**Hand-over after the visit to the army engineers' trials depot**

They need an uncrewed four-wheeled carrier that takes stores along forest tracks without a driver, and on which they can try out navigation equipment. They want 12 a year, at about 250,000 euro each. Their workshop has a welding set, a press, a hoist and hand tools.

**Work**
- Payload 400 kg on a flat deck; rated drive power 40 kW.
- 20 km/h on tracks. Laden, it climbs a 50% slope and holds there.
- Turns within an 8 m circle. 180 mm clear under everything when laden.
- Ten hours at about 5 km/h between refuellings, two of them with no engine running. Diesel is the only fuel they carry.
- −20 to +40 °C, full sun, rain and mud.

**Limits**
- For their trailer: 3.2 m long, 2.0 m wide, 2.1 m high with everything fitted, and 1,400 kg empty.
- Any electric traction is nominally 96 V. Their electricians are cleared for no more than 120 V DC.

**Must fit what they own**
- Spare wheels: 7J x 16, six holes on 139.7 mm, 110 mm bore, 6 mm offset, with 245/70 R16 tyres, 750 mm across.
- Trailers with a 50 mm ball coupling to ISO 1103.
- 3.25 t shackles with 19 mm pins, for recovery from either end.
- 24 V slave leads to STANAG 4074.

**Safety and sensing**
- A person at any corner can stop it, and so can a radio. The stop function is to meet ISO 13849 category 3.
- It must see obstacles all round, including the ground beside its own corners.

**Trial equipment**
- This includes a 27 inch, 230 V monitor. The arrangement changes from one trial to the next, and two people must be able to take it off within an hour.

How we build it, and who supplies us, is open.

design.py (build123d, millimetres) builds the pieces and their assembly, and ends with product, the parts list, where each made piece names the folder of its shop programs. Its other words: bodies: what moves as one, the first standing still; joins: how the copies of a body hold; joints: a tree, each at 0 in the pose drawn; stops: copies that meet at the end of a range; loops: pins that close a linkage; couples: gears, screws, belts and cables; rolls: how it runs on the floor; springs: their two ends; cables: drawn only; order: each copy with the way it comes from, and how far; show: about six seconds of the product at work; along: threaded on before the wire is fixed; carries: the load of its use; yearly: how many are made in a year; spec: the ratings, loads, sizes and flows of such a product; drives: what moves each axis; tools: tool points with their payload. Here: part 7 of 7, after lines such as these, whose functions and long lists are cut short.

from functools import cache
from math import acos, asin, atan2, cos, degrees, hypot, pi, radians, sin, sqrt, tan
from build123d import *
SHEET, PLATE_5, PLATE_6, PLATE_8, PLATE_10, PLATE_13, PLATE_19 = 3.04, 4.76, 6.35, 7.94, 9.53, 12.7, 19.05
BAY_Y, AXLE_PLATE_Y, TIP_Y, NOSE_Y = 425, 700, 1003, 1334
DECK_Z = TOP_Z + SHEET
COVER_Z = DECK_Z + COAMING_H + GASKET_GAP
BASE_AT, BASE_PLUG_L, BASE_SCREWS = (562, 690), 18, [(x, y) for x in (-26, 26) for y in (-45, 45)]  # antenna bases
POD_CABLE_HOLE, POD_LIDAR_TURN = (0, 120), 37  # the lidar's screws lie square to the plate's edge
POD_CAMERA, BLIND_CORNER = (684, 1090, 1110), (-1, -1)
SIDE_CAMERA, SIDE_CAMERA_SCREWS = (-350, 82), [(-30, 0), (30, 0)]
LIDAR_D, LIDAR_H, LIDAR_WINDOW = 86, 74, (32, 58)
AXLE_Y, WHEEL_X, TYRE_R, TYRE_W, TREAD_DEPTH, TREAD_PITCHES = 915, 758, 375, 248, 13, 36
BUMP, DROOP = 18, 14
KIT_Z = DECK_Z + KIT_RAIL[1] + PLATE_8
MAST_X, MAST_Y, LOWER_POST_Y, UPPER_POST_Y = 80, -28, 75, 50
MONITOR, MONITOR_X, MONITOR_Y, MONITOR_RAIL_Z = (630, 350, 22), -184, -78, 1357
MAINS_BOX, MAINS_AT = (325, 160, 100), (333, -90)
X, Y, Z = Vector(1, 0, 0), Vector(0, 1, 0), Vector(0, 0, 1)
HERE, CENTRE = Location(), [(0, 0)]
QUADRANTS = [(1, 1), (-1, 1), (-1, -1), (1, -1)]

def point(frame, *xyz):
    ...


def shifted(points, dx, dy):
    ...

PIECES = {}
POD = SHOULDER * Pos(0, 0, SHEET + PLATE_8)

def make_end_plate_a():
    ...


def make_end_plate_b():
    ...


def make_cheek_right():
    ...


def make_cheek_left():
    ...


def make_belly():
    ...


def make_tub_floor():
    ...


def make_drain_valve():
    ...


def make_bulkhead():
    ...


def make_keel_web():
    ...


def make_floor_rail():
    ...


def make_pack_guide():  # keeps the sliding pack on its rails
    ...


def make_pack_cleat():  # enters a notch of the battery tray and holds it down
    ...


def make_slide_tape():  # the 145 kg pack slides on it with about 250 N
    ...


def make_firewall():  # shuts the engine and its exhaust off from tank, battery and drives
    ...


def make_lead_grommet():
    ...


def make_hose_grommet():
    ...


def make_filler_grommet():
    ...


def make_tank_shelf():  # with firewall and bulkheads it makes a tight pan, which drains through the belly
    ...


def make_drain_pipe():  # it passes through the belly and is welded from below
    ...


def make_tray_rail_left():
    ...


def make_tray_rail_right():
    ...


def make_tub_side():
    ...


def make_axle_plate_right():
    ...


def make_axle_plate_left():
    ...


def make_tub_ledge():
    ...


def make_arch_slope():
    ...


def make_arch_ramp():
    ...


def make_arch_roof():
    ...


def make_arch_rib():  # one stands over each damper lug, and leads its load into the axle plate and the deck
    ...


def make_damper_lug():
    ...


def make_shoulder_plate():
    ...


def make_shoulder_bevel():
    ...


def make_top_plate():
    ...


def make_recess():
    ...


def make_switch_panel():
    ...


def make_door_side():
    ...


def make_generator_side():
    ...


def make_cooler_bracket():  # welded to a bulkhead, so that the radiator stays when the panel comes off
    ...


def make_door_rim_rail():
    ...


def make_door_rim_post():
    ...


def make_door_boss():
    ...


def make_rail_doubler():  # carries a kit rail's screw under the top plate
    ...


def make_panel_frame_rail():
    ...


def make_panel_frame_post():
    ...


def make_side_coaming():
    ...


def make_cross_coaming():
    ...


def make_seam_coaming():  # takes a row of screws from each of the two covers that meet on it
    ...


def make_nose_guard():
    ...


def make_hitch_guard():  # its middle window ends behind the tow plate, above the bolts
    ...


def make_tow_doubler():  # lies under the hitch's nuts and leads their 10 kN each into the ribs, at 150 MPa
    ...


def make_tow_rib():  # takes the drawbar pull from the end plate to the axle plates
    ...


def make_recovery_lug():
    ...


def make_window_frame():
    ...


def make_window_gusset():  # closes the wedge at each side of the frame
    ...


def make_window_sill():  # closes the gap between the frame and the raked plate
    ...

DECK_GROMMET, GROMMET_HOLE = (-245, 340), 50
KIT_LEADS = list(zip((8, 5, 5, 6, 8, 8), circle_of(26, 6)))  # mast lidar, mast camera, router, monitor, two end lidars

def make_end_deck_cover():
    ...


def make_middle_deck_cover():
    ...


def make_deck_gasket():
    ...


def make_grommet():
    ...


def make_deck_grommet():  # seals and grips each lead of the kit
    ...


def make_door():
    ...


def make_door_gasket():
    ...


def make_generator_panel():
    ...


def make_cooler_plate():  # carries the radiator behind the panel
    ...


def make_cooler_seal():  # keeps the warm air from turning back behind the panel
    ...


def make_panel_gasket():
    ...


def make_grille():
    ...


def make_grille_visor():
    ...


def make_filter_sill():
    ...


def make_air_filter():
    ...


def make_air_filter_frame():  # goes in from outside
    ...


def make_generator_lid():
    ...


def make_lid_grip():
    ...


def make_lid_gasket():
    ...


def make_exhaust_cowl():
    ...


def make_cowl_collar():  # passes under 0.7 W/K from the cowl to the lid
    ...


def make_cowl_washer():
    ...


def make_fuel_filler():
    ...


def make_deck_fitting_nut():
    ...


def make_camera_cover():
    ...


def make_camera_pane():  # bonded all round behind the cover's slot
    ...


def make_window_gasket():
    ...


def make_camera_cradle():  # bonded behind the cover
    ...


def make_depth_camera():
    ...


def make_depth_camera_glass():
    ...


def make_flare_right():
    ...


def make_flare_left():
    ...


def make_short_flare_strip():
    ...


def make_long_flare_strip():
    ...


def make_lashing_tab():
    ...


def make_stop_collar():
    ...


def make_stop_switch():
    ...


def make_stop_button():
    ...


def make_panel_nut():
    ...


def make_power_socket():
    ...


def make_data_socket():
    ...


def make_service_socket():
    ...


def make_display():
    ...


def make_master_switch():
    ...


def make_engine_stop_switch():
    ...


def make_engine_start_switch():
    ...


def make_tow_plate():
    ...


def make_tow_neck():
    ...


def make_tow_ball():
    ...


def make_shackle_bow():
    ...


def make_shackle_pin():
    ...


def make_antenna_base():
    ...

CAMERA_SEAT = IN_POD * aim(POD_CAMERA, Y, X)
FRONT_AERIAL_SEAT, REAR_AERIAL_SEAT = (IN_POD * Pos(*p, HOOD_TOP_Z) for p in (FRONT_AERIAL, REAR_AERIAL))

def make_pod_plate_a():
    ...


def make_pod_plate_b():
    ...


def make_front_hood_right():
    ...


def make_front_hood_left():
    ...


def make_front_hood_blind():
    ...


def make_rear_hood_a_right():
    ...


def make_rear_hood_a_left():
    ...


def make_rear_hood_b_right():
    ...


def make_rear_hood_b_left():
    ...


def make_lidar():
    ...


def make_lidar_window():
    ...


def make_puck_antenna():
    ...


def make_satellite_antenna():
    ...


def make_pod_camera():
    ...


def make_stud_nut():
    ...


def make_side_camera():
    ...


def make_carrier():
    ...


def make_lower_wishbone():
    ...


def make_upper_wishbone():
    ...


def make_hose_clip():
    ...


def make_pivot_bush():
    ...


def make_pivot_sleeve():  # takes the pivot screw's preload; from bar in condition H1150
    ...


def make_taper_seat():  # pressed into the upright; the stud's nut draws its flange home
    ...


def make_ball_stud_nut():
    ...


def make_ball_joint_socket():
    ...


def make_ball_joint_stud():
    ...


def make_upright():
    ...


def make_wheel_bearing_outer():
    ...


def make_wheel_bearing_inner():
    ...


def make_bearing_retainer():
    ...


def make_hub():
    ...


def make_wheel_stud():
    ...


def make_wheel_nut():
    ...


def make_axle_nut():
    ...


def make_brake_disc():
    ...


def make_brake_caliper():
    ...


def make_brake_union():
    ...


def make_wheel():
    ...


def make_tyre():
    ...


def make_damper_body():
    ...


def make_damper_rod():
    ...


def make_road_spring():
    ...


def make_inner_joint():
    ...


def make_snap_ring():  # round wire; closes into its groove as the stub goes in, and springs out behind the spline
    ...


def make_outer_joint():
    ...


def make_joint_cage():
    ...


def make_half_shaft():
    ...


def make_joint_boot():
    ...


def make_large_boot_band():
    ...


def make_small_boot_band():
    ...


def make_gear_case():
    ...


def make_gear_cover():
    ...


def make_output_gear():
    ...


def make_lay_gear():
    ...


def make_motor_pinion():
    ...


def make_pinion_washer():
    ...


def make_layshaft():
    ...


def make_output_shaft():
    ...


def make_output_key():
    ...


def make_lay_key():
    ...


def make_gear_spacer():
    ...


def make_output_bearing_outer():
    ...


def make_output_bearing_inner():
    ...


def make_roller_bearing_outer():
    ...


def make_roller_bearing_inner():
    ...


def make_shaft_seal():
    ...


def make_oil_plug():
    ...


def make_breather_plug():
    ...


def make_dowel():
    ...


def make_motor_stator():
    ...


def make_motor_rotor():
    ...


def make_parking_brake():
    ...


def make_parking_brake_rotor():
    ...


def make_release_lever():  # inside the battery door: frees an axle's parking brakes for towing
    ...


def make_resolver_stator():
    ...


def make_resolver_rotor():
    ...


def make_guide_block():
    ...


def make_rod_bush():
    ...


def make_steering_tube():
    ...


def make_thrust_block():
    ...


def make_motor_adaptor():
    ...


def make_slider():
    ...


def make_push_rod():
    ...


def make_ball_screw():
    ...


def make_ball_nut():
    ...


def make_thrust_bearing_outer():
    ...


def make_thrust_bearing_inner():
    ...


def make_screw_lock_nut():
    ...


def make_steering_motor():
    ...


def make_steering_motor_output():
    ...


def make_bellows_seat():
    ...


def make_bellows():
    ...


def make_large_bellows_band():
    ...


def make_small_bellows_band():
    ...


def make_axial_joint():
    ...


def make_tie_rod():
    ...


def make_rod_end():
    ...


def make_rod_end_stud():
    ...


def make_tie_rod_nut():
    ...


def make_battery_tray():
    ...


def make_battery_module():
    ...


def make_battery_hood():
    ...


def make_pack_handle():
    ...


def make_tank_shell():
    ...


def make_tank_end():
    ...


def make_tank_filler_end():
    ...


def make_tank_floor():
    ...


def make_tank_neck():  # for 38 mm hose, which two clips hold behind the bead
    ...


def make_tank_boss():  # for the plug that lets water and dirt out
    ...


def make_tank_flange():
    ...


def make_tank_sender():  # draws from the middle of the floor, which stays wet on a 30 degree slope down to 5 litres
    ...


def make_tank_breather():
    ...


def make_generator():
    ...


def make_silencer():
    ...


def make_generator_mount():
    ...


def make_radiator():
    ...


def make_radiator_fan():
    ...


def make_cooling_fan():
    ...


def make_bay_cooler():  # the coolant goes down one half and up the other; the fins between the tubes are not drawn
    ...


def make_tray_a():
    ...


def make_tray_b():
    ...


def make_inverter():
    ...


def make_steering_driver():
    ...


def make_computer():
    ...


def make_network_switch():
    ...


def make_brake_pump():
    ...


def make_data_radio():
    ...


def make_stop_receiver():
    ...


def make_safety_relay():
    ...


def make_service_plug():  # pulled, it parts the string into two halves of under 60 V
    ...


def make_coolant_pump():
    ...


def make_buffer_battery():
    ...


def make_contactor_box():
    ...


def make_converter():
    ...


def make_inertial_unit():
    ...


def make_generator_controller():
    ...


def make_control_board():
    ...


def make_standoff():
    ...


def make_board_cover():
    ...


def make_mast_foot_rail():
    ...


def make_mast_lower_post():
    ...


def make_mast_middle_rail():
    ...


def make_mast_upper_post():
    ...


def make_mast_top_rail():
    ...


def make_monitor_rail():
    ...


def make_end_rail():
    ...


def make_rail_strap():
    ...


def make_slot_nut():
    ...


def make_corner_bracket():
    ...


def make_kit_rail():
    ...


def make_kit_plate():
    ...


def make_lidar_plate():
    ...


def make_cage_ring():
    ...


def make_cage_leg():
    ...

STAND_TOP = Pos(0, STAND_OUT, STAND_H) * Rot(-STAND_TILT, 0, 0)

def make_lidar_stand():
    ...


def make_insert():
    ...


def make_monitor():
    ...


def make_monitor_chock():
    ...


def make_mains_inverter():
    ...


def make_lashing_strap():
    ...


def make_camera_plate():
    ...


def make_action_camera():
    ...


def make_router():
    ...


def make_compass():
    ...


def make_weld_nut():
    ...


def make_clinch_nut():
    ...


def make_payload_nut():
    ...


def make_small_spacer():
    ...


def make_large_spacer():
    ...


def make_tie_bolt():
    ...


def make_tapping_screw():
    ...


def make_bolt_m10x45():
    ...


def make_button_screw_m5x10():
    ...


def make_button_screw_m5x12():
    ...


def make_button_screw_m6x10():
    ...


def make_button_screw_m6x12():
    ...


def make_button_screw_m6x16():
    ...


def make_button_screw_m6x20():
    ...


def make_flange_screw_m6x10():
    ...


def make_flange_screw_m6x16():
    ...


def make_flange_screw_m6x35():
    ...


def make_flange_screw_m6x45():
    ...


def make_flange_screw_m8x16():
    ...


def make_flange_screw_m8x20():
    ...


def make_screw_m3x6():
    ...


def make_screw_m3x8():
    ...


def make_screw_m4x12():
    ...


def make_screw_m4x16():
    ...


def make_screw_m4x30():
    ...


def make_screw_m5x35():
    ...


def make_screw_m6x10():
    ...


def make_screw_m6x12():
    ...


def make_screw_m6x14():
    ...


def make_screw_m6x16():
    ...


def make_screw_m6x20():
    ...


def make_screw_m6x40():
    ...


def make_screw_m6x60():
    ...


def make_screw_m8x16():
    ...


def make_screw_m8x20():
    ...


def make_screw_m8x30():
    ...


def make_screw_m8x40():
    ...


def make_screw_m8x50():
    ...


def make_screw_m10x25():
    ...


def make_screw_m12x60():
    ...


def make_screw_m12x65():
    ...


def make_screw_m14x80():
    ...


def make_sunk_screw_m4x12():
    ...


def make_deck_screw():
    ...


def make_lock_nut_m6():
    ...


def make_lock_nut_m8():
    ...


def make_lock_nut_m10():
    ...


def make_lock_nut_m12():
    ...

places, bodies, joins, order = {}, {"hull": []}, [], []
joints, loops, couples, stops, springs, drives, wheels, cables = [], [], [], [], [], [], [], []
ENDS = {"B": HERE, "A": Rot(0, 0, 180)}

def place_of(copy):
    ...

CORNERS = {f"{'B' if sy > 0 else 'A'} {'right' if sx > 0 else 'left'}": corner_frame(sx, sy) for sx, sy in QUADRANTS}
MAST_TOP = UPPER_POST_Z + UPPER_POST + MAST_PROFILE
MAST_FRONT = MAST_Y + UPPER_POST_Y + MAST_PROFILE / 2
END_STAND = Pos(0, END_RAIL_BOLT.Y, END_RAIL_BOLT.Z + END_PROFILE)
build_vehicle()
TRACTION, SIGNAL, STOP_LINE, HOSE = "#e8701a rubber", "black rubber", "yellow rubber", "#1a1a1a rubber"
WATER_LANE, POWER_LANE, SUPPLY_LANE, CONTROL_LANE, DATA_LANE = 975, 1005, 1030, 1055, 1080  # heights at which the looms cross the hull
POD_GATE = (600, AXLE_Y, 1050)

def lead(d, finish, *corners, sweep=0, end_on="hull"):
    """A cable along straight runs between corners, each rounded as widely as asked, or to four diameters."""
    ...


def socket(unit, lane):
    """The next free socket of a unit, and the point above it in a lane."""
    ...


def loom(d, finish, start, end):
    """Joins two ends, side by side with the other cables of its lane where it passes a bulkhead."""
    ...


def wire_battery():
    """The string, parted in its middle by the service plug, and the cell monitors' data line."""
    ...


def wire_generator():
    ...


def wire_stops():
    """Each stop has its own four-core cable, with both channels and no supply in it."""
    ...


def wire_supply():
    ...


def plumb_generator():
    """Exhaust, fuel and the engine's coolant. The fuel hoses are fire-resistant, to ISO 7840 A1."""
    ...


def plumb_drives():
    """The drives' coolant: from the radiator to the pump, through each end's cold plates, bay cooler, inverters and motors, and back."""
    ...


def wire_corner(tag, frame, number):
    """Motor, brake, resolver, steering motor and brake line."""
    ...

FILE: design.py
def wire_pod(sx, sy):
    def on_pod(seat, *depths):
        return [Vector(p.X * sx, p.Y * sy, p.Z) for p in (point(POD * seat, 0, 0, z) for z in depths)]
    switch, hole = f"Network switch-{1 if sy > 0 else 2}", Pos(*POD_CABLE_HOLE)
    ends = [(6, on_pod(HERE, 0, -45), switch),
            (3, on_pod(FRONT_AERIAL_SEAT, -12, -30) + on_pod(hole * Pos(5, 5), 15, -40), "Data radio-1" if sy > 0 else "Inertial unit-1")]
    if (sx, sy) != BLIND_CORNER:
        ends.append((3, on_pod(CAMERA_SEAT, -12, -30) + on_pod(hole * Pos(5, -5), 22, -40), switch))
    if sy < 0:
        ends.append((3, on_pod(REAR_AERIAL_SEAT, -12, -30) + on_pod(hole * Pos(-5, 0), 15, -40), "Data radio-1"))
        ends.append((4, on_pod(Pos(*SIDE_CAMERA), 0, -45), switch))
    for k, (d, start, unit) in enumerate(ends):
        x, y, z = POD_GATE
        loom(d, SIGNAL, [*start, (sx * x, sy * (y - 8 * k), z), (sx * 360, sy * (y - 8 * k), DATA_LANE)], socket(unit, DATA_LANE))
    x, y = sx * BASE_AT[0], sy * BASE_AT[1]
    loom(4, SIGNAL, [(x, y, DECK_Z - BASE_PLUG_L), (x, y, DATA_LANE), (sx * 360, y, DATA_LANE)], socket("Data radio-1", DATA_LANE))


def wire_kit():
    """Loose leads down the mast and over the deck to the grommet."""
    deck, lidar = COVER_Z + PLATE_6 + 6, END_STAND * STAND_TOP * Pos(0, 0, PLATE_6 + 16)
    side = -LIDAR_D / 2
    leads = [([(side, MAST_Y, MAST_TOP + 22), (-175, MAST_Y, MAST_TOP + 22), (-200, -10, 1700), (-150, 60, 1560), (-135, 200, 1400), (-150, 300, 1325)], 1325),
             ([(45, MAST_FRONT + 15, MAST_TOP + 11), (195, MAST_FRONT + 15, 1770), (175, 60, 1620), (115, 125, 1490), (-60, 250, 1270), (-150, 330, 1270)], 1285),
             ([point(place_of("Router-1"), -60, 14, 16), (111, -13, 1300), (140, 120, 1225), (120, 300, 1225), (-150, 370, 1235)], 1235),
             ([(MONITOR_X + MONITOR[2] / 2 + 11, MONITOR_Y + MONITOR[0] / 2 - 45, 1275), (-162, 290, 1275)], 1275),
             ([point(lidar, side, 0), point(lidar, -110, 0), (-150, 1080, deck), (-200, 720, deck), (-250, 520, 1260)], 1260),
             ([point(ENDS["A"] * lidar, side, 0), point(ENDS["A"] * lidar, -130, 0), (260, -1150, deck), (-330, -560, deck), (-360, -380, KIT_Z + 8),
               (-380, 150, KIT_Z + 8), (-340, 250, 1250)], 1250)]
    for (way, height), (d, hole) in zip(leads, KIT_LEADS):
        (x, y), = shifted([hole], *DECK_GROMMET)
        lead(d, SIGNAL, *way, (x, y, height), (x, y, DATA_LANE), (x + 70, BAY_Y, DATA_LANE), *reversed(socket("Computer-1", DATA_LANE)), sweep=60)
    hub = [[point(place_of("Router-1"), x, y, 16) for x in (-100, -135)] for y in (40, 60, 80)]
    lead(4, SIGNAL, point(place_of("Action camera-1"), -50, 40, 67), (165, 104, 1597), (165, -88, 1520), *reversed(hub[2]), sweep=40)
    for number, y in ((1, MAST_FRONT + 9), (2, 2 * MAST_Y - MAST_FRONT - 9)):
        lead(3, SIGNAL, (17 - MAST_X, y, MAST_TOP - 85), (-25, y, MAST_TOP - 85), (-25, -60, 1560), (20, -150, 1450), (111, -150, hub[number - 1][0].Z), hub[number - 1][0], sweep=40)
    end, middle = MAINS_AT[0] - MAINS_BOX[0] / 2 + 5, KIT_Z + 32
    lead(7, SIGNAL, (end, -130, middle), (125, -130, middle), (110, -230, 1290), (MONITOR_X + MONITOR[2] / 2 + 22, -230, 1290), sweep=40)
    plug = point(place_of("Power socket-1"), -36, 5, 165)
    for finish, s in (("red rubber", -4.5), ("blue rubber", 4.5)):
        way = [plug, plug + X * 90, (790, -250, 1040), (690, -170, 1040), (585, -140, 1100), (560, -140, middle), (end + MAINS_BOX[0] - 10, -140, middle)]
        lead(8, finish, *[Vector(p) + (0, s, 0) for p in way], sweep=55)


wire_battery()
wire_generator()
plumb_generator()
plumb_drives()
wire_supply()
wire_stops()
for number, (tag, frame) in enumerate(CORNERS.items(), 1):
    wire_corner(tag, frame, number)
for quadrant in QUADRANTS:
    wire_pod(*quadrant)
wire_kit()


# ======== The product ========

def manoeuvre(seconds, turned=0, stroke=0, twist=0):
    move = {"roll": -radians(turned) * TYRE_R}
    for tag, (sx, sy) in zip(CORNERS, QUADRANTS):
        give = 0.5 * bool(stroke)  # the leaning kingpin presses a steered wheel down
        move |= {f"steer {tag}": sy * stroke, f"suspension {tag}": give + twist * (sx == sy)}
    return {"move": move, "seconds": seconds}


if __name__ == "__main__":
    assembly = Compound(children=[
        places["Belly"][0] * make_belly(),  # Belly-1
        *[at * make_keel_web() for at in places["Keel web"]],  # Keel web
        places["Firewall"][0] * make_firewall(),  # Firewall-1
        *[at * make_floor_rail() for at in places["Floor rail"]],  # Floor rail
        *[at * make_pack_cleat() for at in places["Pack cleat"]],  # Pack cleat
        *[at * make_pack_guide() for at in places["Pack guide"]],  # Pack guide
        places["Drain pipe"][0] * make_drain_pipe(),  # Drain pipe-1
        places["Tank shelf"][0] * make_tank_shelf(),  # Tank shelf-1
        *[at * make_clinch_nut() for at in places["Clinch nut"]],  # Clinch nut
        *[at * make_bulkhead() for at in places["Bulkhead"]],  # Bulkhead
        *[at * make_cooler_bracket() for at in places["Cooler bracket"]],  # Cooler bracket
        places["Recess"][0] * make_recess(),  # Recess-1
        places["Door side"][0] * make_door_side(),  # Door side-1

        places["Generator side"][0] * make_generator_side(),  # Generator side-1
        *[at * make_tub_floor() for at in places["Tub floor"]],  # Tub floor
        *[at * make_tub_side() for at in places["Tub side"]],  # Tub side
        *[at * make_axle_plate_right() for at in places["Axle plate right"]],  # Axle plate right
        *[at * make_tub_ledge() for at in places["Tub ledge"]],  # Tub ledge
        *[at * make_arch_ramp() for at in places["Arch ramp"]],  # Arch ramp
        *[at * make_arch_slope() for at in places["Arch slope"]],  # Arch slope
        *[at * make_arch_roof() for at in places["Arch roof"]],  # Arch roof
        *[at * make_damper_lug() for at in places["Damper lug"]],  # Damper lug
        *[at * make_arch_rib() for at in places["Arch rib"]],  # Arch rib
        *[at * make_tray_rail_right() for at in places["Tray rail right"]],  # Tray rail right
        *[at * make_axle_plate_left() for at in places["Axle plate left"]],  # Axle plate left
        *[at * make_tray_rail_left() for at in places["Tray rail left"]],  # Tray rail left
        places["End plate B"][0] * make_end_plate_b(),  # End plate B-1
        places["Nose guard"][0] * make_nose_guard(),  # Nose guard-1
        *[at * make_cheek_right() for at in places["Cheek right"]],  # Cheek right
        *[at * make_weld_nut() for at in places["Weld nut"]],  # Weld nut
        *[at * make_recovery_lug() for at in places["Recovery lug"]],  # Recovery lug
        *[at * make_cheek_left() for at in places["Cheek left"]],  # Cheek left
        places["Window sill"][0] * make_window_sill(),  # Window sill-1
        *[at * make_window_gusset() for at in places["Window gusset"]],  # Window gusset
        places["Window frame"][0] * make_window_frame(),  # Window frame-1
        *[at * make_tow_rib() for at in places["Tow rib"]],  # Tow rib
        places["Tow doubler"][0] * make_tow_doubler(),  # Tow doubler-1
        places["End plate A"][0] * make_end_plate_a(),  # End plate A-1
        places["Hitch guard"][0] * make_hitch_guard(),  # Hitch guard-1
        *[at * make_shoulder_plate() for at in places["Shoulder plate"]],  # Shoulder plate
        *[at * make_shoulder_bevel() for at in places["Shoulder bevel"]],  # Shoulder bevel
        places["Top plate"][0] * make_top_plate(),  # Top plate-1
        *[at * make_rail_doubler() for at in places["Rail doubler"]],  # Rail doubler
        *[at * make_side_coaming() for at in places["Side coaming"]],  # Side coaming
        *[at * make_cross_coaming() for at in places["Cross coaming"]],  # Cross coaming
        *[at * make_seam_coaming() for at in places["Seam coaming"]],  # Seam coaming
        *[at * make_door_rim_rail() for at in places["Door rim rail"]],  # Door rim rail
        *[at * make_door_rim_post() for at in places["Door rim post"]],  # Door rim post
        *[at * make_panel_frame_rail() for at in places["Panel frame rail"]],  # Panel frame rail
        *[at * make_panel_frame_post() for at in places["Panel frame post"]],  # Panel frame post
        *[at * make_door_boss() for at in places["Door boss"]],  # Door boss
        places["Tow plate"][0] * make_tow_plate(),  # Tow plate-1
        places["Tow neck"][0] * make_tow_neck(),  # Tow neck-1
        places["Tow ball"][0] * make_tow_ball(),  # Tow ball-1
        *[at * make_bolt_m10x45() for at in places["Bolt M10x45"]],  # Bolt M10x45
        *[at * make_lock_nut_m10() for at in places["Lock nut M10"]],  # Lock nut M10
        *[at * make_carrier() for at in places["Carrier"]],  # Carrier
        *[at * make_screw_m8x30() for at in places["Screw M8x30"]],  # Screw M8x30
        *[at * make_brake_union() for at in places["Brake union"]],  # Brake union
        *[at * make_guide_block() for at in places["Guide block"]],  # Guide block
        *[at * make_rod_bush() for at in places["Rod bush"]],  # Rod bush
        *[at * make_push_rod() for at in places["Push rod"]],  # Push rod
        *[at * make_slider() for at in places["Slider"]],  # Slider
        *[at * make_ball_nut() for at in places["Ball nut"]],  # Ball nut
        *[at * make_ball_screw() for at in places["Ball screw"]],  # Ball screw
        *[at * make_steering_tube() for at in places["Steering tube"]],  # Steering tube
        *[at * make_thrust_block() for at in places["Thrust block"]],  # Thrust block
        *[at * make_tie_bolt() for at in places["Tie bolt"]],  # Tie bolt
        *[at * make_lock_nut_m8() for at in places["Lock nut M8"]],  # Lock nut M8
        *[at * make_thrust_bearing_outer() for at in places["Thrust bearing outer"]],  # Thrust bearing outer
        *[at * make_thrust_bearing_inner() for at in places["Thrust bearing inner"]],  # Thrust bearing inner
        *[at * make_screw_lock_nut() for at in places["Screw lock nut"]],  # Screw lock nut
        *[at * make_motor_adaptor() for at in places["Motor adaptor"]],  # Motor adaptor
        *[at * make_steering_motor() for at in places["Steering motor"]],  # Steering motor
        *[at * make_steering_motor_output() for at in places["Steering motor output"]],  # Steering motor output
        *[at * make_screw_m5x35() for at in places["Screw M5x35"]],  # Screw M5x35
        *[at * make_bellows_seat() for at in places["Bellows seat"]],  # Bellows seat
        *[at * make_screw_m8x50() for at in places["Screw M8x50"]],  # Screw M8x50
        *[at * make_output_shaft() for at in places["Output shaft"]],  # Output shaft
        *[at * make_output_key() for at in places["Output key"]],  # Output key
        *[at * make_output_gear() for at in places["Output gear"]],  # Output gear
        *[at * make_gear_spacer() for at in places["Gear spacer"]],  # Gear spacer
        *[at * make_roller_bearing_inner() for at in places["Roller bearing inner"]],  # Roller bearing inner
        *[at * make_output_bearing_inner() for at in places["Output bearing inner"]],  # Output bearing inner
        *[at * make_layshaft() for at in places["Layshaft"]],  # Layshaft
        *[at * make_lay_key() for at in places["Lay key"]],  # Lay key
        *[at * make_lay_gear() for at in places["Lay gear"]],  # Lay gear
        *[at * make_gear_cover() for at in places["Gear cover"]],  # Gear cover
        *[at * make_roller_bearing_outer() for at in places["Roller bearing outer"]],  # Roller bearing outer
        *[at * make_oil_plug() for at in places["Oil plug"]],  # Oil plug
        *[at * make_breather_plug() for at in places["Breather plug"]],  # Breather plug
        *[at * make_motor_stator() for at in places["Motor stator"]],  # Motor stator
        *[at * make_motor_rotor() for at in places["Motor rotor"]],  # Motor rotor
        *[at * make_motor_pinion() for at in places["Motor pinion"]],  # Motor pinion
        *[at * make_pinion_washer() for at in places["Pinion washer"]],  # Pinion washer
        *[at * make_screw_m6x16() for at in places["Screw M6x16"]],  # Screw M6x16
        *[at * make_gear_case() for at in places["Gear case"]],  # Gear case
        *[at * make_output_bearing_outer() for at in places["Output bearing outer"]],  # Output bearing outer
        *[at * make_dowel() for at in places["Dowel"]],  # Dowel
        *[at * make_screw_m6x60() for at in places["Screw M6x60"]],  # Screw M6x60
        *[at * make_shaft_seal() for at in places["Shaft seal"]],  # Shaft seal
        *[at * make_screw_m10x25() for at in places["Screw M10x25"]],  # Screw M10x25
        *[at * make_parking_brake() for at in places["Parking brake"]],  # Parking brake
        *[at * make_parking_brake_rotor() for at in places["Parking brake rotor"]],  # Parking brake rotor
        *[at * make_resolver_stator() for at in places["Resolver stator"]],  # Resolver stator
        *[at * make_resolver_rotor() for at in places["Resolver rotor"]],  # Resolver rotor
        *[at * make_screw_m4x12() for at in places["Screw M4x12"]],  # Screw M4x12
        *[at * make_screw_m8x40() for at in places["Screw M8x40"]],  # Screw M8x40
        *[at * make_snap_ring() for at in places["Snap ring"]],  # Snap ring
        *[at * make_inner_joint() for at in places["Inner joint"]],  # Inner joint
        *[at * make_joint_cage() for at in places["Joint cage"]],  # Joint cage
        *[at * make_half_shaft() for at in places["Half shaft"]],  # Half shaft
        *[at * make_joint_boot() for at in places["Joint boot"]],  # Joint boot
        *[at * make_large_boot_band() for at in places["Large boot band"]],  # Large boot band
        *[at * make_small_boot_band() for at in places["Small boot band"]],  # Small boot band
        *[at * make_outer_joint() for at in places["Outer joint"]],  # Outer joint
        *[at * make_axial_joint() for at in places["Axial joint"]],  # Axial joint
        *[at * make_tie_rod() for at in places["Tie rod"]],  # Tie rod
        *[at * make_bellows() for at in places["Bellows"]],  # Bellows
        *[at * make_large_bellows_band() for at in places["Large bellows band"]],  # Large bellows band
        *[at * make_small_bellows_band() for at in places["Small bellows band"]],  # Small bellows band
        *[at * make_tie_rod_nut() for at in places["Tie rod nut"]],  # Tie rod nut
        *[at * make_hub() for at in places["Hub"]],  # Hub
        *[at * make_wheel_stud() for at in places["Wheel stud"]],  # Wheel stud
        *[at * make_upright() for at in places["Upright"]],  # Upright
        *[at * make_taper_seat() for at in places["Taper seat"]],  # Taper seat
        *[at * make_wheel_bearing_outer() for at in places["Wheel bearing outer"]],  # Wheel bearing outer
        *[at * make_wheel_bearing_inner() for at in places["Wheel bearing inner"]],  # Wheel bearing inner
        *[at * make_bearing_retainer() for at in places["Bearing retainer"]],  # Bearing retainer
        *[at * make_button_screw_m6x12() for at in places["Button screw M6x12"]],  # Button screw M6x12
        *[at * make_rod_end() for at in places["Rod end"]],  # Rod end
        *[at * make_rod_end_stud() for at in places["Rod end stud"]],  # Rod end stud
        *[at * make_ball_stud_nut() for at in places["Ball stud nut"]],  # Ball stud nut
        *[at * make_axle_nut() for at in places["Axle nut"]],  # Axle nut
        *[at * make_upper_wishbone() for at in places["Upper wishbone"]],  # Upper wishbone
        *[at * make_pivot_bush() for at in places["Pivot bush"]],  # Pivot bush
        *[at * make_pivot_sleeve() for at in places["Pivot sleeve"]],  # Pivot sleeve
        *[at * make_ball_joint_socket() for at in places["Ball joint socket"]],  # Ball joint socket
        *[at * make_ball_joint_stud() for at in places["Ball joint stud"]],  # Ball joint stud
        *[at * make_screw_m14x80() for at in places["Screw M14x80"]],  # Screw M14x80
        *[at * make_hose_clip() for at in places["Hose clip"]],  # Hose clip
        *[at * make_damper_body() for at in places["Damper body"]],  # Damper body
        *[at * make_road_spring() for at in places["Road spring"]],  # Road spring
        *[at * make_damper_rod() for at in places["Damper rod"]],  # Damper rod
        *[at * make_screw_m12x60() for at in places["Screw M12x60"]],  # Screw M12x60
        *[at * make_lock_nut_m12() for at in places["Lock nut M12"]],  # Lock nut M12
        *[at * make_lower_wishbone() for at in places["Lower wishbone"]],  # Lower wishbone
        *[at * make_screw_m12x65() for at in places["Screw M12x65"]],  # Screw M12x65
        *[at * make_brake_disc() for at in places["Brake disc"]],  # Brake disc
        *[at * make_brake_caliper() for at in places["Brake caliper"]],  # Brake caliper
        *[at * make_flare_right() for at in places["Flare right"]],  # Flare right
        *[at * make_short_flare_strip() for at in places["Short flare strip"]],  # Short flare strip
        *[at * make_button_screw_m6x16() for at in places["Button screw M6x16"]],  # Button screw M6x16
        *[at * make_long_flare_strip() for at in places["Long flare strip"]],  # Long flare strip
        *[at * make_pod_plate_b() for at in places["Pod plate B"]],  # Pod plate B
        *[at * make_lidar() for at in places["Lidar"]],  # Lidar
        *[at * make_lidar_window() for at in places["Lidar window"]],  # Lidar window
        *[at * make_screw_m4x16() for at in places["Screw M4x16"]],  # Screw M4x16
        places["Front hood right"][0] * make_front_hood_right(),  # Front hood right-1
        *[at * make_puck_antenna() for at in places["Puck antenna"]],  # Puck antenna
        *[at * make_stud_nut() for at in places["Stud nut"]],  # Stud nut
        *[at * make_pod_camera() for at in places["Pod camera"]],  # Pod camera
        places["Rear hood B right"][0] * make_rear_hood_b_right(),  # Rear hood B right-1
        *[at * make_tapping_screw() for at in places["Tapping screw"]],  # Tapping screw
        *[at * make_flange_screw_m8x20() for at in places["Flange screw M8x20"]],  # Flange screw M8x20
        *[at * make_screw_m6x10() for at in places["Screw M6x10"]],  # Screw M6x10
        *[at * make_antenna_base() for at in places["Antenna base"]],  # Antenna base
        *[at * make_screw_m6x14() for at in places["Screw M6x14"]],  # Screw M6x14
        *[at * make_button_screw_m6x10() for at in places["Button screw M6x10"]],  # Button screw M6x10
        *[at * make_rail_strap() for at in places["Rail strap"]],  # Rail strap
        *[at * make_lashing_tab() for at in places["Lashing tab"]],  # Lashing tab
        *[at * make_flange_screw_m8x16() for at in places["Flange screw M8x16"]],  # Flange screw M8x16
        *[at * make_shackle_bow() for at in places["Shackle bow"]],  # Shackle bow
        *[at * make_shackle_pin() for at in places["Shackle pin"]],  # Shackle pin
        *[at * make_flare_left() for at in places["Flare left"]],  # Flare left
        *[at * make_front_hood_left() for at in places["Front hood left"]],  # Front hood left
        places["Rear hood B left"][0] * make_rear_hood_b_left(),  # Rear hood B left-1
        *[at * make_pod_plate_a() for at in places["Pod plate A"]],  # Pod plate A
        places["Front hood blind"][0] * make_front_hood_blind(),  # Front hood blind-1
        *[at * make_satellite_antenna() for at in places["Satellite antenna"]],  # Satellite antenna
        places["Rear hood A right"][0] * make_rear_hood_a_right(),  # Rear hood A right-1
        *[at * make_side_camera() for at in places["Side camera"]],  # Side camera
        *[at * make_button_screw_m5x10() for at in places["Button screw M5x10"]],  # Button screw M5x10
        places["Rear hood A left"][0] * make_rear_hood_a_left(),  # Rear hood A left-1
        *[at * make_drain_valve() for at in places["Drain valve"]],  # Drain valve
        places["Filler grommet"][0] * make_filler_grommet(),  # Filler grommet-1
        *[at * make_lead_grommet() for at in places["Lead grommet"]],  # Lead grommet
        *[at * make_hose_grommet() for at in places["Hose grommet"]],  # Hose grommet
        *[at * make_slide_tape() for at in places["Slide tape"]],  # Slide tape
        *[at * make_release_lever() for at in places["Release lever"]],  # Release lever
        *[at * make_screw_m6x12() for at in places["Screw M6x12"]],  # Screw M6x12
        places["Switch panel"][0] * make_switch_panel(),  # Switch panel-1
        places["Power socket"][0] * make_power_socket(),  # Power socket-1
        places["Data socket"][0] * make_data_socket(),  # Data socket-1
        *[at * make_screw_m3x8() for at in places["Screw M3x8"]],  # Screw M3x8
        places["Display"][0] * make_display(),  # Display-1
        places["Master switch"][0] * make_master_switch(),  # Master switch-1
        places["Service socket"][0] * make_service_socket(),  # Service socket-1
        *[at * make_button_screw_m5x12() for at in places["Button screw M5x12"]],  # Button screw M5x12
        *[at * make_panel_nut() for at in places["Panel nut"]],  # Panel nut
        *[at * make_bay_cooler() for at in places["Bay cooler"]],  # Bay cooler
        *[at * make_cooling_fan() for at in places["Cooling fan"]],  # Cooling fan
        *[at * make_screw_m6x40() for at in places["Screw M6x40"]],  # Screw M6x40
        *[at * make_stop_collar() for at in places["Stop collar"]],  # Stop collar
        *[at * make_stop_switch() for at in places["Stop switch"]],  # Stop switch
        *[at * make_stop_button() for at in places["Stop button"]],  # Stop button
        places["Battery tray"][0] * make_battery_tray(),  # Battery tray-1
        *[at * make_battery_module() for at in places["Battery module"]],  # Battery module
        places["Battery hood"][0] * make_battery_hood(),  # Battery hood-1
        places["Contactor box"][0] * make_contactor_box(),  # Contactor box-1
        places["Converter"][0] * make_converter(),  # Converter-1
        places["Inertial unit"][0] * make_inertial_unit(),  # Inertial unit-1
        places["Generator controller"][0] * make_generator_controller(),  # Generator controller-1
        places["Service plug"][0] * make_service_plug(),  # Service plug-1
        *[at * make_pack_handle() for at in places["Pack handle"]],  # Pack handle
        *[at * make_screw_m8x16() for at in places["Screw M8x16"]],  # Screw M8x16
        places["Tank floor"][0] * make_tank_floor(),  # Tank floor-1
        places["Tank shell"][0] * make_tank_shell(),  # Tank shell-1
        places["Tank end"][0] * make_tank_end(),  # Tank end-1
        places["Tank filler end"][0] * make_tank_filler_end(),  # Tank filler end-1
        places["Tank neck"][0] * make_tank_neck(),  # Tank neck-1
        places["Tank boss"][0] * make_tank_boss(),  # Tank boss-1
        places["Tank flange"][0] * make_tank_flange(),  # Tank flange-1
        places["Tank sender"][0] * make_tank_sender(),  # Tank sender-1
        places["Tank breather"][0] * make_tank_breather(),  # Tank breather-1
        places["Coolant pump"][0] * make_coolant_pump(),  # Coolant pump-1
        *[at * make_generator_mount() for at in places["Generator mount"]],  # Generator mount
        places["Generator"][0] * make_generator(),  # Generator-1
        places["Silencer"][0] * make_silencer(),  # Silencer-1
        *[at * make_screw_m8x20() for at in places["Screw M8x20"]],  # Screw M8x20
        places["Cooler plate"][0] * make_cooler_plate(),  # Cooler plate-1
        places["Cooler seal"][0] * make_cooler_seal(),  # Cooler seal-1
        places["Radiator"][0] * make_radiator(),  # Radiator-1
        places["Radiator fan"][0] * make_radiator_fan(),  # Radiator fan-1
        places["Tray B"][0] * make_tray_b(),  # Tray B-1
        *[at * make_grommet() for at in places["Grommet"]],  # Grommet
        *[at * make_inverter() for at in places["Inverter"]],  # Inverter
        *[at * make_steering_driver() for at in places["Steering driver"]],  # Steering driver
        places["Computer"][0] * make_computer(),  # Computer-1
        *[at * make_network_switch() for at in places["Network switch"]],  # Network switch
        places["Safety relay"][0] * make_safety_relay(),  # Safety relay-1
        *[at * make_standoff() for at in places["Standoff"]],  # Standoff
        places["Control board"][0] * make_control_board(),  # Control board-1
        *[at * make_screw_m3x6() for at in places["Screw M3x6"]],  # Screw M3x6
        places["Board cover"][0] * make_board_cover(),  # Board cover-1
        places["Tray A"][0] * make_tray_a(),  # Tray A-1
        places["Brake pump"][0] * make_brake_pump(),  # Brake pump-1
        places["Data radio"][0] * make_data_radio(),  # Data radio-1
        places["Stop receiver"][0] * make_stop_receiver(),  # Stop receiver-1
        places["Buffer battery"][0] * make_buffer_battery(),  # Buffer battery-1
        places["Door gasket"][0] * make_door_gasket(),  # Door gasket-1
        places["Door"][0] * make_door(),  # Door-1
        places["Generator panel"][0] * make_generator_panel(),  # Generator panel-1
        places["Grille"][0] * make_grille(),  # Grille-1
        *[at * make_flange_screw_m6x10() for at in places["Flange screw M6x10"]],  # Flange screw M6x10
        places["Grille visor"][0] * make_grille_visor(),  # Grille visor-1
        *[at * make_flange_screw_m6x16() for at in places["Flange screw M6x16"]],  # Flange screw M6x16
        *[at * make_lock_nut_m6() for at in places["Lock nut M6"]],  # Lock nut M6
        places["Engine stop switch"][0] * make_engine_stop_switch(),  # Engine stop switch-1
        places["Engine start switch"][0] * make_engine_start_switch(),  # Engine start switch-1
        places["Panel gasket"][0] * make_panel_gasket(),  # Panel gasket-1
        *[at * make_small_spacer() for at in places["Small spacer"]],  # Small spacer
        places["Filter sill"][0] * make_filter_sill(),  # Filter sill-1
        places["Air filter"][0] * make_air_filter(),  # Air filter-1
        places["Air filter frame"][0] * make_air_filter_frame(),  # Air filter frame-1
        places["Generator lid"][0] * make_generator_lid(),  # Generator lid-1
        places["Cowl collar"][0] * make_cowl_collar(),  # Cowl collar-1
        places["Exhaust cowl"][0] * make_exhaust_cowl(),  # Exhaust cowl-1
        places["Cowl washer"][0] * make_cowl_washer(),  # Cowl washer-1
        *[at * make_deck_fitting_nut() for at in places["Deck fitting nut"]],  # Deck fitting nut
        places["Fuel filler"][0] * make_fuel_filler(),  # Fuel filler-1
        *[at * make_lid_grip() for at in places["Lid grip"]],  # Lid grip
        places["Lid gasket"][0] * make_lid_gasket(),  # Lid gasket-1
        places["Camera cover"][0] * make_camera_cover(),  # Camera cover-1
        places["Camera pane"][0] * make_camera_pane(),  # Camera pane-1
        places["Camera cradle"][0] * make_camera_cradle(),  # Camera cradle-1
        *[at * make_depth_camera() for at in places["Depth camera"]],  # Depth camera
        *[at * make_depth_camera_glass() for at in places["Depth camera glass"]],  # Depth camera glass
        places["Window gasket"][0] * make_window_gasket(),  # Window gasket-1
        places["Deck gasket"][0] * make_deck_gasket(),  # Deck gasket-1
        *[at * make_large_spacer() for at in places["Large spacer"]],  # Large spacer
        places["Middle deck cover"][0] * make_middle_deck_cover(),  # Middle deck cover-1
        places["Deck grommet"][0] * make_deck_grommet(),  # Deck grommet-1
        *[at * make_deck_screw() for at in places["Deck screw"]],  # Deck screw
        *[at * make_end_deck_cover() for at in places["End deck cover"]],  # End deck cover
        *[at * make_payload_nut() for at in places["Payload nut"]],  # Payload nut
        *[at * make_wheel() for at in places["Wheel"]],  # Wheel
        *[at * make_tyre() for at in places["Tyre"]],  # Tyre
        *[at * make_wheel_nut() for at in places["Wheel nut"]],  # Wheel nut
        places["Kit plate"][0] * make_kit_plate(),  # Kit plate-1
        *[at * make_kit_rail() for at in places["Kit rail"]],  # Kit rail
        *[at * make_button_screw_m6x20() for at in places["Button screw M6x20"]],  # Button screw M6x20
        *[at * make_mast_foot_rail() for at in places["Mast foot rail"]],  # Mast foot rail
        *[at * make_mast_lower_post() for at in places["Mast lower post"]],  # Mast lower post
        *[at * make_mast_middle_rail() for at in places["Mast middle rail"]],  # Mast middle rail
        *[at * make_corner_bracket() for at in places["Corner bracket"]],  # Corner bracket
        *[at * make_slot_nut() for at in places["Slot nut"]],  # Slot nut
        *[at * make_mast_upper_post() for at in places["Mast upper post"]],  # Mast upper post
        *[at * make_mast_top_rail() for at in places["Mast top rail"]],  # Mast top rail
        places["Camera plate"][0] * make_camera_plate(),  # Camera plate-1
        *[at * make_cage_ring() for at in places["Cage ring"]],  # Cage ring
        *[at * make_cage_leg() for at in places["Cage leg"]],  # Cage leg
        *[at * make_lidar_plate() for at in places["Lidar plate"]],  # Lidar plate
        *[at * make_sunk_screw_m4x12() for at in places["Sunk screw M4x12"]],  # Sunk screw M4x12
        places["Action camera"][0] * make_action_camera(),  # Action camera-1
        *[at * make_compass() for at in places["Compass"]],  # Compass
        places["Router"][0] * make_router(),  # Router-1
        *[at * make_monitor_chock() for at in places["Monitor chock"]],  # Monitor chock
        places["Monitor rail"][0] * make_monitor_rail(),  # Monitor rail-1
        *[at * make_flange_screw_m6x35() for at in places["Flange screw M6x35"]],  # Flange screw M6x35
        places["Monitor"][0] * make_monitor(),  # Monitor-1
        *[at * make_screw_m4x30() for at in places["Screw M4x30"]],  # Screw M4x30
        places["Mains inverter"][0] * make_mains_inverter(),  # Mains inverter-1
        places["Lashing strap"][0] * make_lashing_strap(),  # Lashing strap-1
        *[at * make_end_rail() for at in places["End rail"]],  # End rail
        *[at * make_flange_screw_m6x45() for at in places["Flange screw M6x45"]],  # Flange screw M6x45
        *[at * make_lidar_stand() for at in places["Lidar stand"]],  # Lidar stand
        *[at * make_screw_m6x20() for at in places["Screw M6x20"]],  # Screw M6x20
        *[at * make_insert() for at in places["Insert"]],  # Insert
    ])

product = {
    "name": "TAROS 4x4 uncrewed ground vehicle",
    "yearly": 12,
    "pieces": PIECES,
    "bodies": bodies,
    "joins": joins,
    "joints": joints,
    "loops": loops,
    "couples": couples,
    "stops": stops,
    "springs": springs,
    "drives": drives,
    "rolls": {"along": [0, 1, 0], "wheels": wheels},
    "tools": [{"on": "Middle deck cover-1", "at": [0, 0, COVER_Z + PLATE_6], "payload_kg": 400}],
    "carries": [{"on": ["End deck cover-1", "End deck cover-2"], "newtons": 3900}],

    # Rails
    #   96 V, 600 A continuous and 1,000 A for 10 s: four 25.6 V modules in series (185 mm2, 180 C), with the service plug in their middle,
    #     to the contactor box, which fuses each branch. Drawn: 477 A at rated power, 680 A with every drive at its peak.
    #     The generator (115 V, 52 A) charges it through the generator controller (16 mm2).
    #     The cell monitors report to the BMS master in the contactor box, which gives inverters and charger their current limits on CAN.
    #     From 117 V on the inverters feed nothing back. Below 5 C, and only while the generator runs, the modules' heating mats, 8 A, lie across their poles, and the charger gives the string no more than that.
    #   24 V system, held at 28 V (3.5 V a cell of the buffer battery), 71 A: the converter, on the battery side of the contactors.
    #     Its loads take 18 to 32 V. The buffer battery joins through the master switch, whose second pole enables the converter.
    #     Fused outputs: control board 3 A, safety relay 10 A, stop receiver 1 A, computer 10 A, two network switches 10 A, brake pump 15 A,
    #     two bay fans 7.5 A, coolant pump with radiator fan 20 A, generator controller 20 A, power socket 40 A.
    #     Starter: 2 x 25 mm2 from the buffer battery's 150 A fuse; the generator controller works its solenoid.
    #   230 V, 0.2 A: the mains inverter, fed from the power socket (red and blue, 16 mm2), for the monitor.
    # Each corner
    #   Contactor box to inverter: 2 x 25 mm2, 110 A rated, 158 A peak. Inverter to motor: 3 x 25 mm2, 150 A rated, 215 A peak.
    #   Parking brake: the inverter's brake output, 2 x 0.75 mm2, 1.7 A, and a Bowden cable from the release lever.
    #   Resolver and thermistor: the inverter's resolver input (green).
    #   Steering driver: 96 V and CAN looped from the inverter; one hybrid cable to motor (4 A, 7 A peak), holding brake and encoder.
    #   Caliper: a pipe from the brake pump to the union in the tub, and a hose from there.
    # Stops (yellow), ISO 13849 category 3: both contacts of each stop switch and of the radio receiver go to test-pulsed inputs
    #   of the safety relay, which finds a short to the supply or between channels. Each of its two outputs feeds one contactor and one
    #   torque-off input of every inverter; either one alone cuts the drives and closes the spring brakes. It takes a reset only if
    #   the contactors' mirror contacts have fallen back, and it trips if the control board's heartbeat stops.
    # Control board: CAN to inverters, contactor box (and on to display and service socket), computer, brake pump, coolant pump and
    #   generator controller; heartbeat and reset to the safety relay, whose two outputs it reads back. It asks for torque only after
    #   the contactor box has reported the precharge, and shuts the engine down at a stop.
    # Sensors: pod lidars and all hull cameras on the powered ports of the network switches; GNSS antennas on the inertial unit;
    #   puck antennas and whip bases on the data radio; mast and end lidars, mast camera, router and monitor on the computer.
    # Generator controller: lift pump, glow plugs, the tank's shut-off valve and level sender. The engine's two switches: its terminal box.
    # Heat: the radiator fan, run by the coolant pump's driver for whichever circuit is warmer, draws air through the filter, the engine's bay,
    #   the drives' core and the engine's, and blows it out of the grille. The drives' coolant has a branch to each end. At end B it passes
    #   the bay cooler and the computer's cold plate, at end A the cold plates of generator controller and converter and the bay cooler,
    #   and then that axle's inverters and motors. The bay fans drive the shut air of bays and battery room through the bay coolers.
    "cables": cables,
    "order": order,
    "show": [manoeuvre(1.2, turned=180), manoeuvre(1.4, turned=180, stroke=70), manoeuvre(1.4, turned=180), manoeuvre(1, turned=90, twist=BUMP - 1), manoeuvre(1)],
    "spec": {"grams": 1100000, "size": [1765, None, 1895], "volts": 96, "watts": 40000},
}
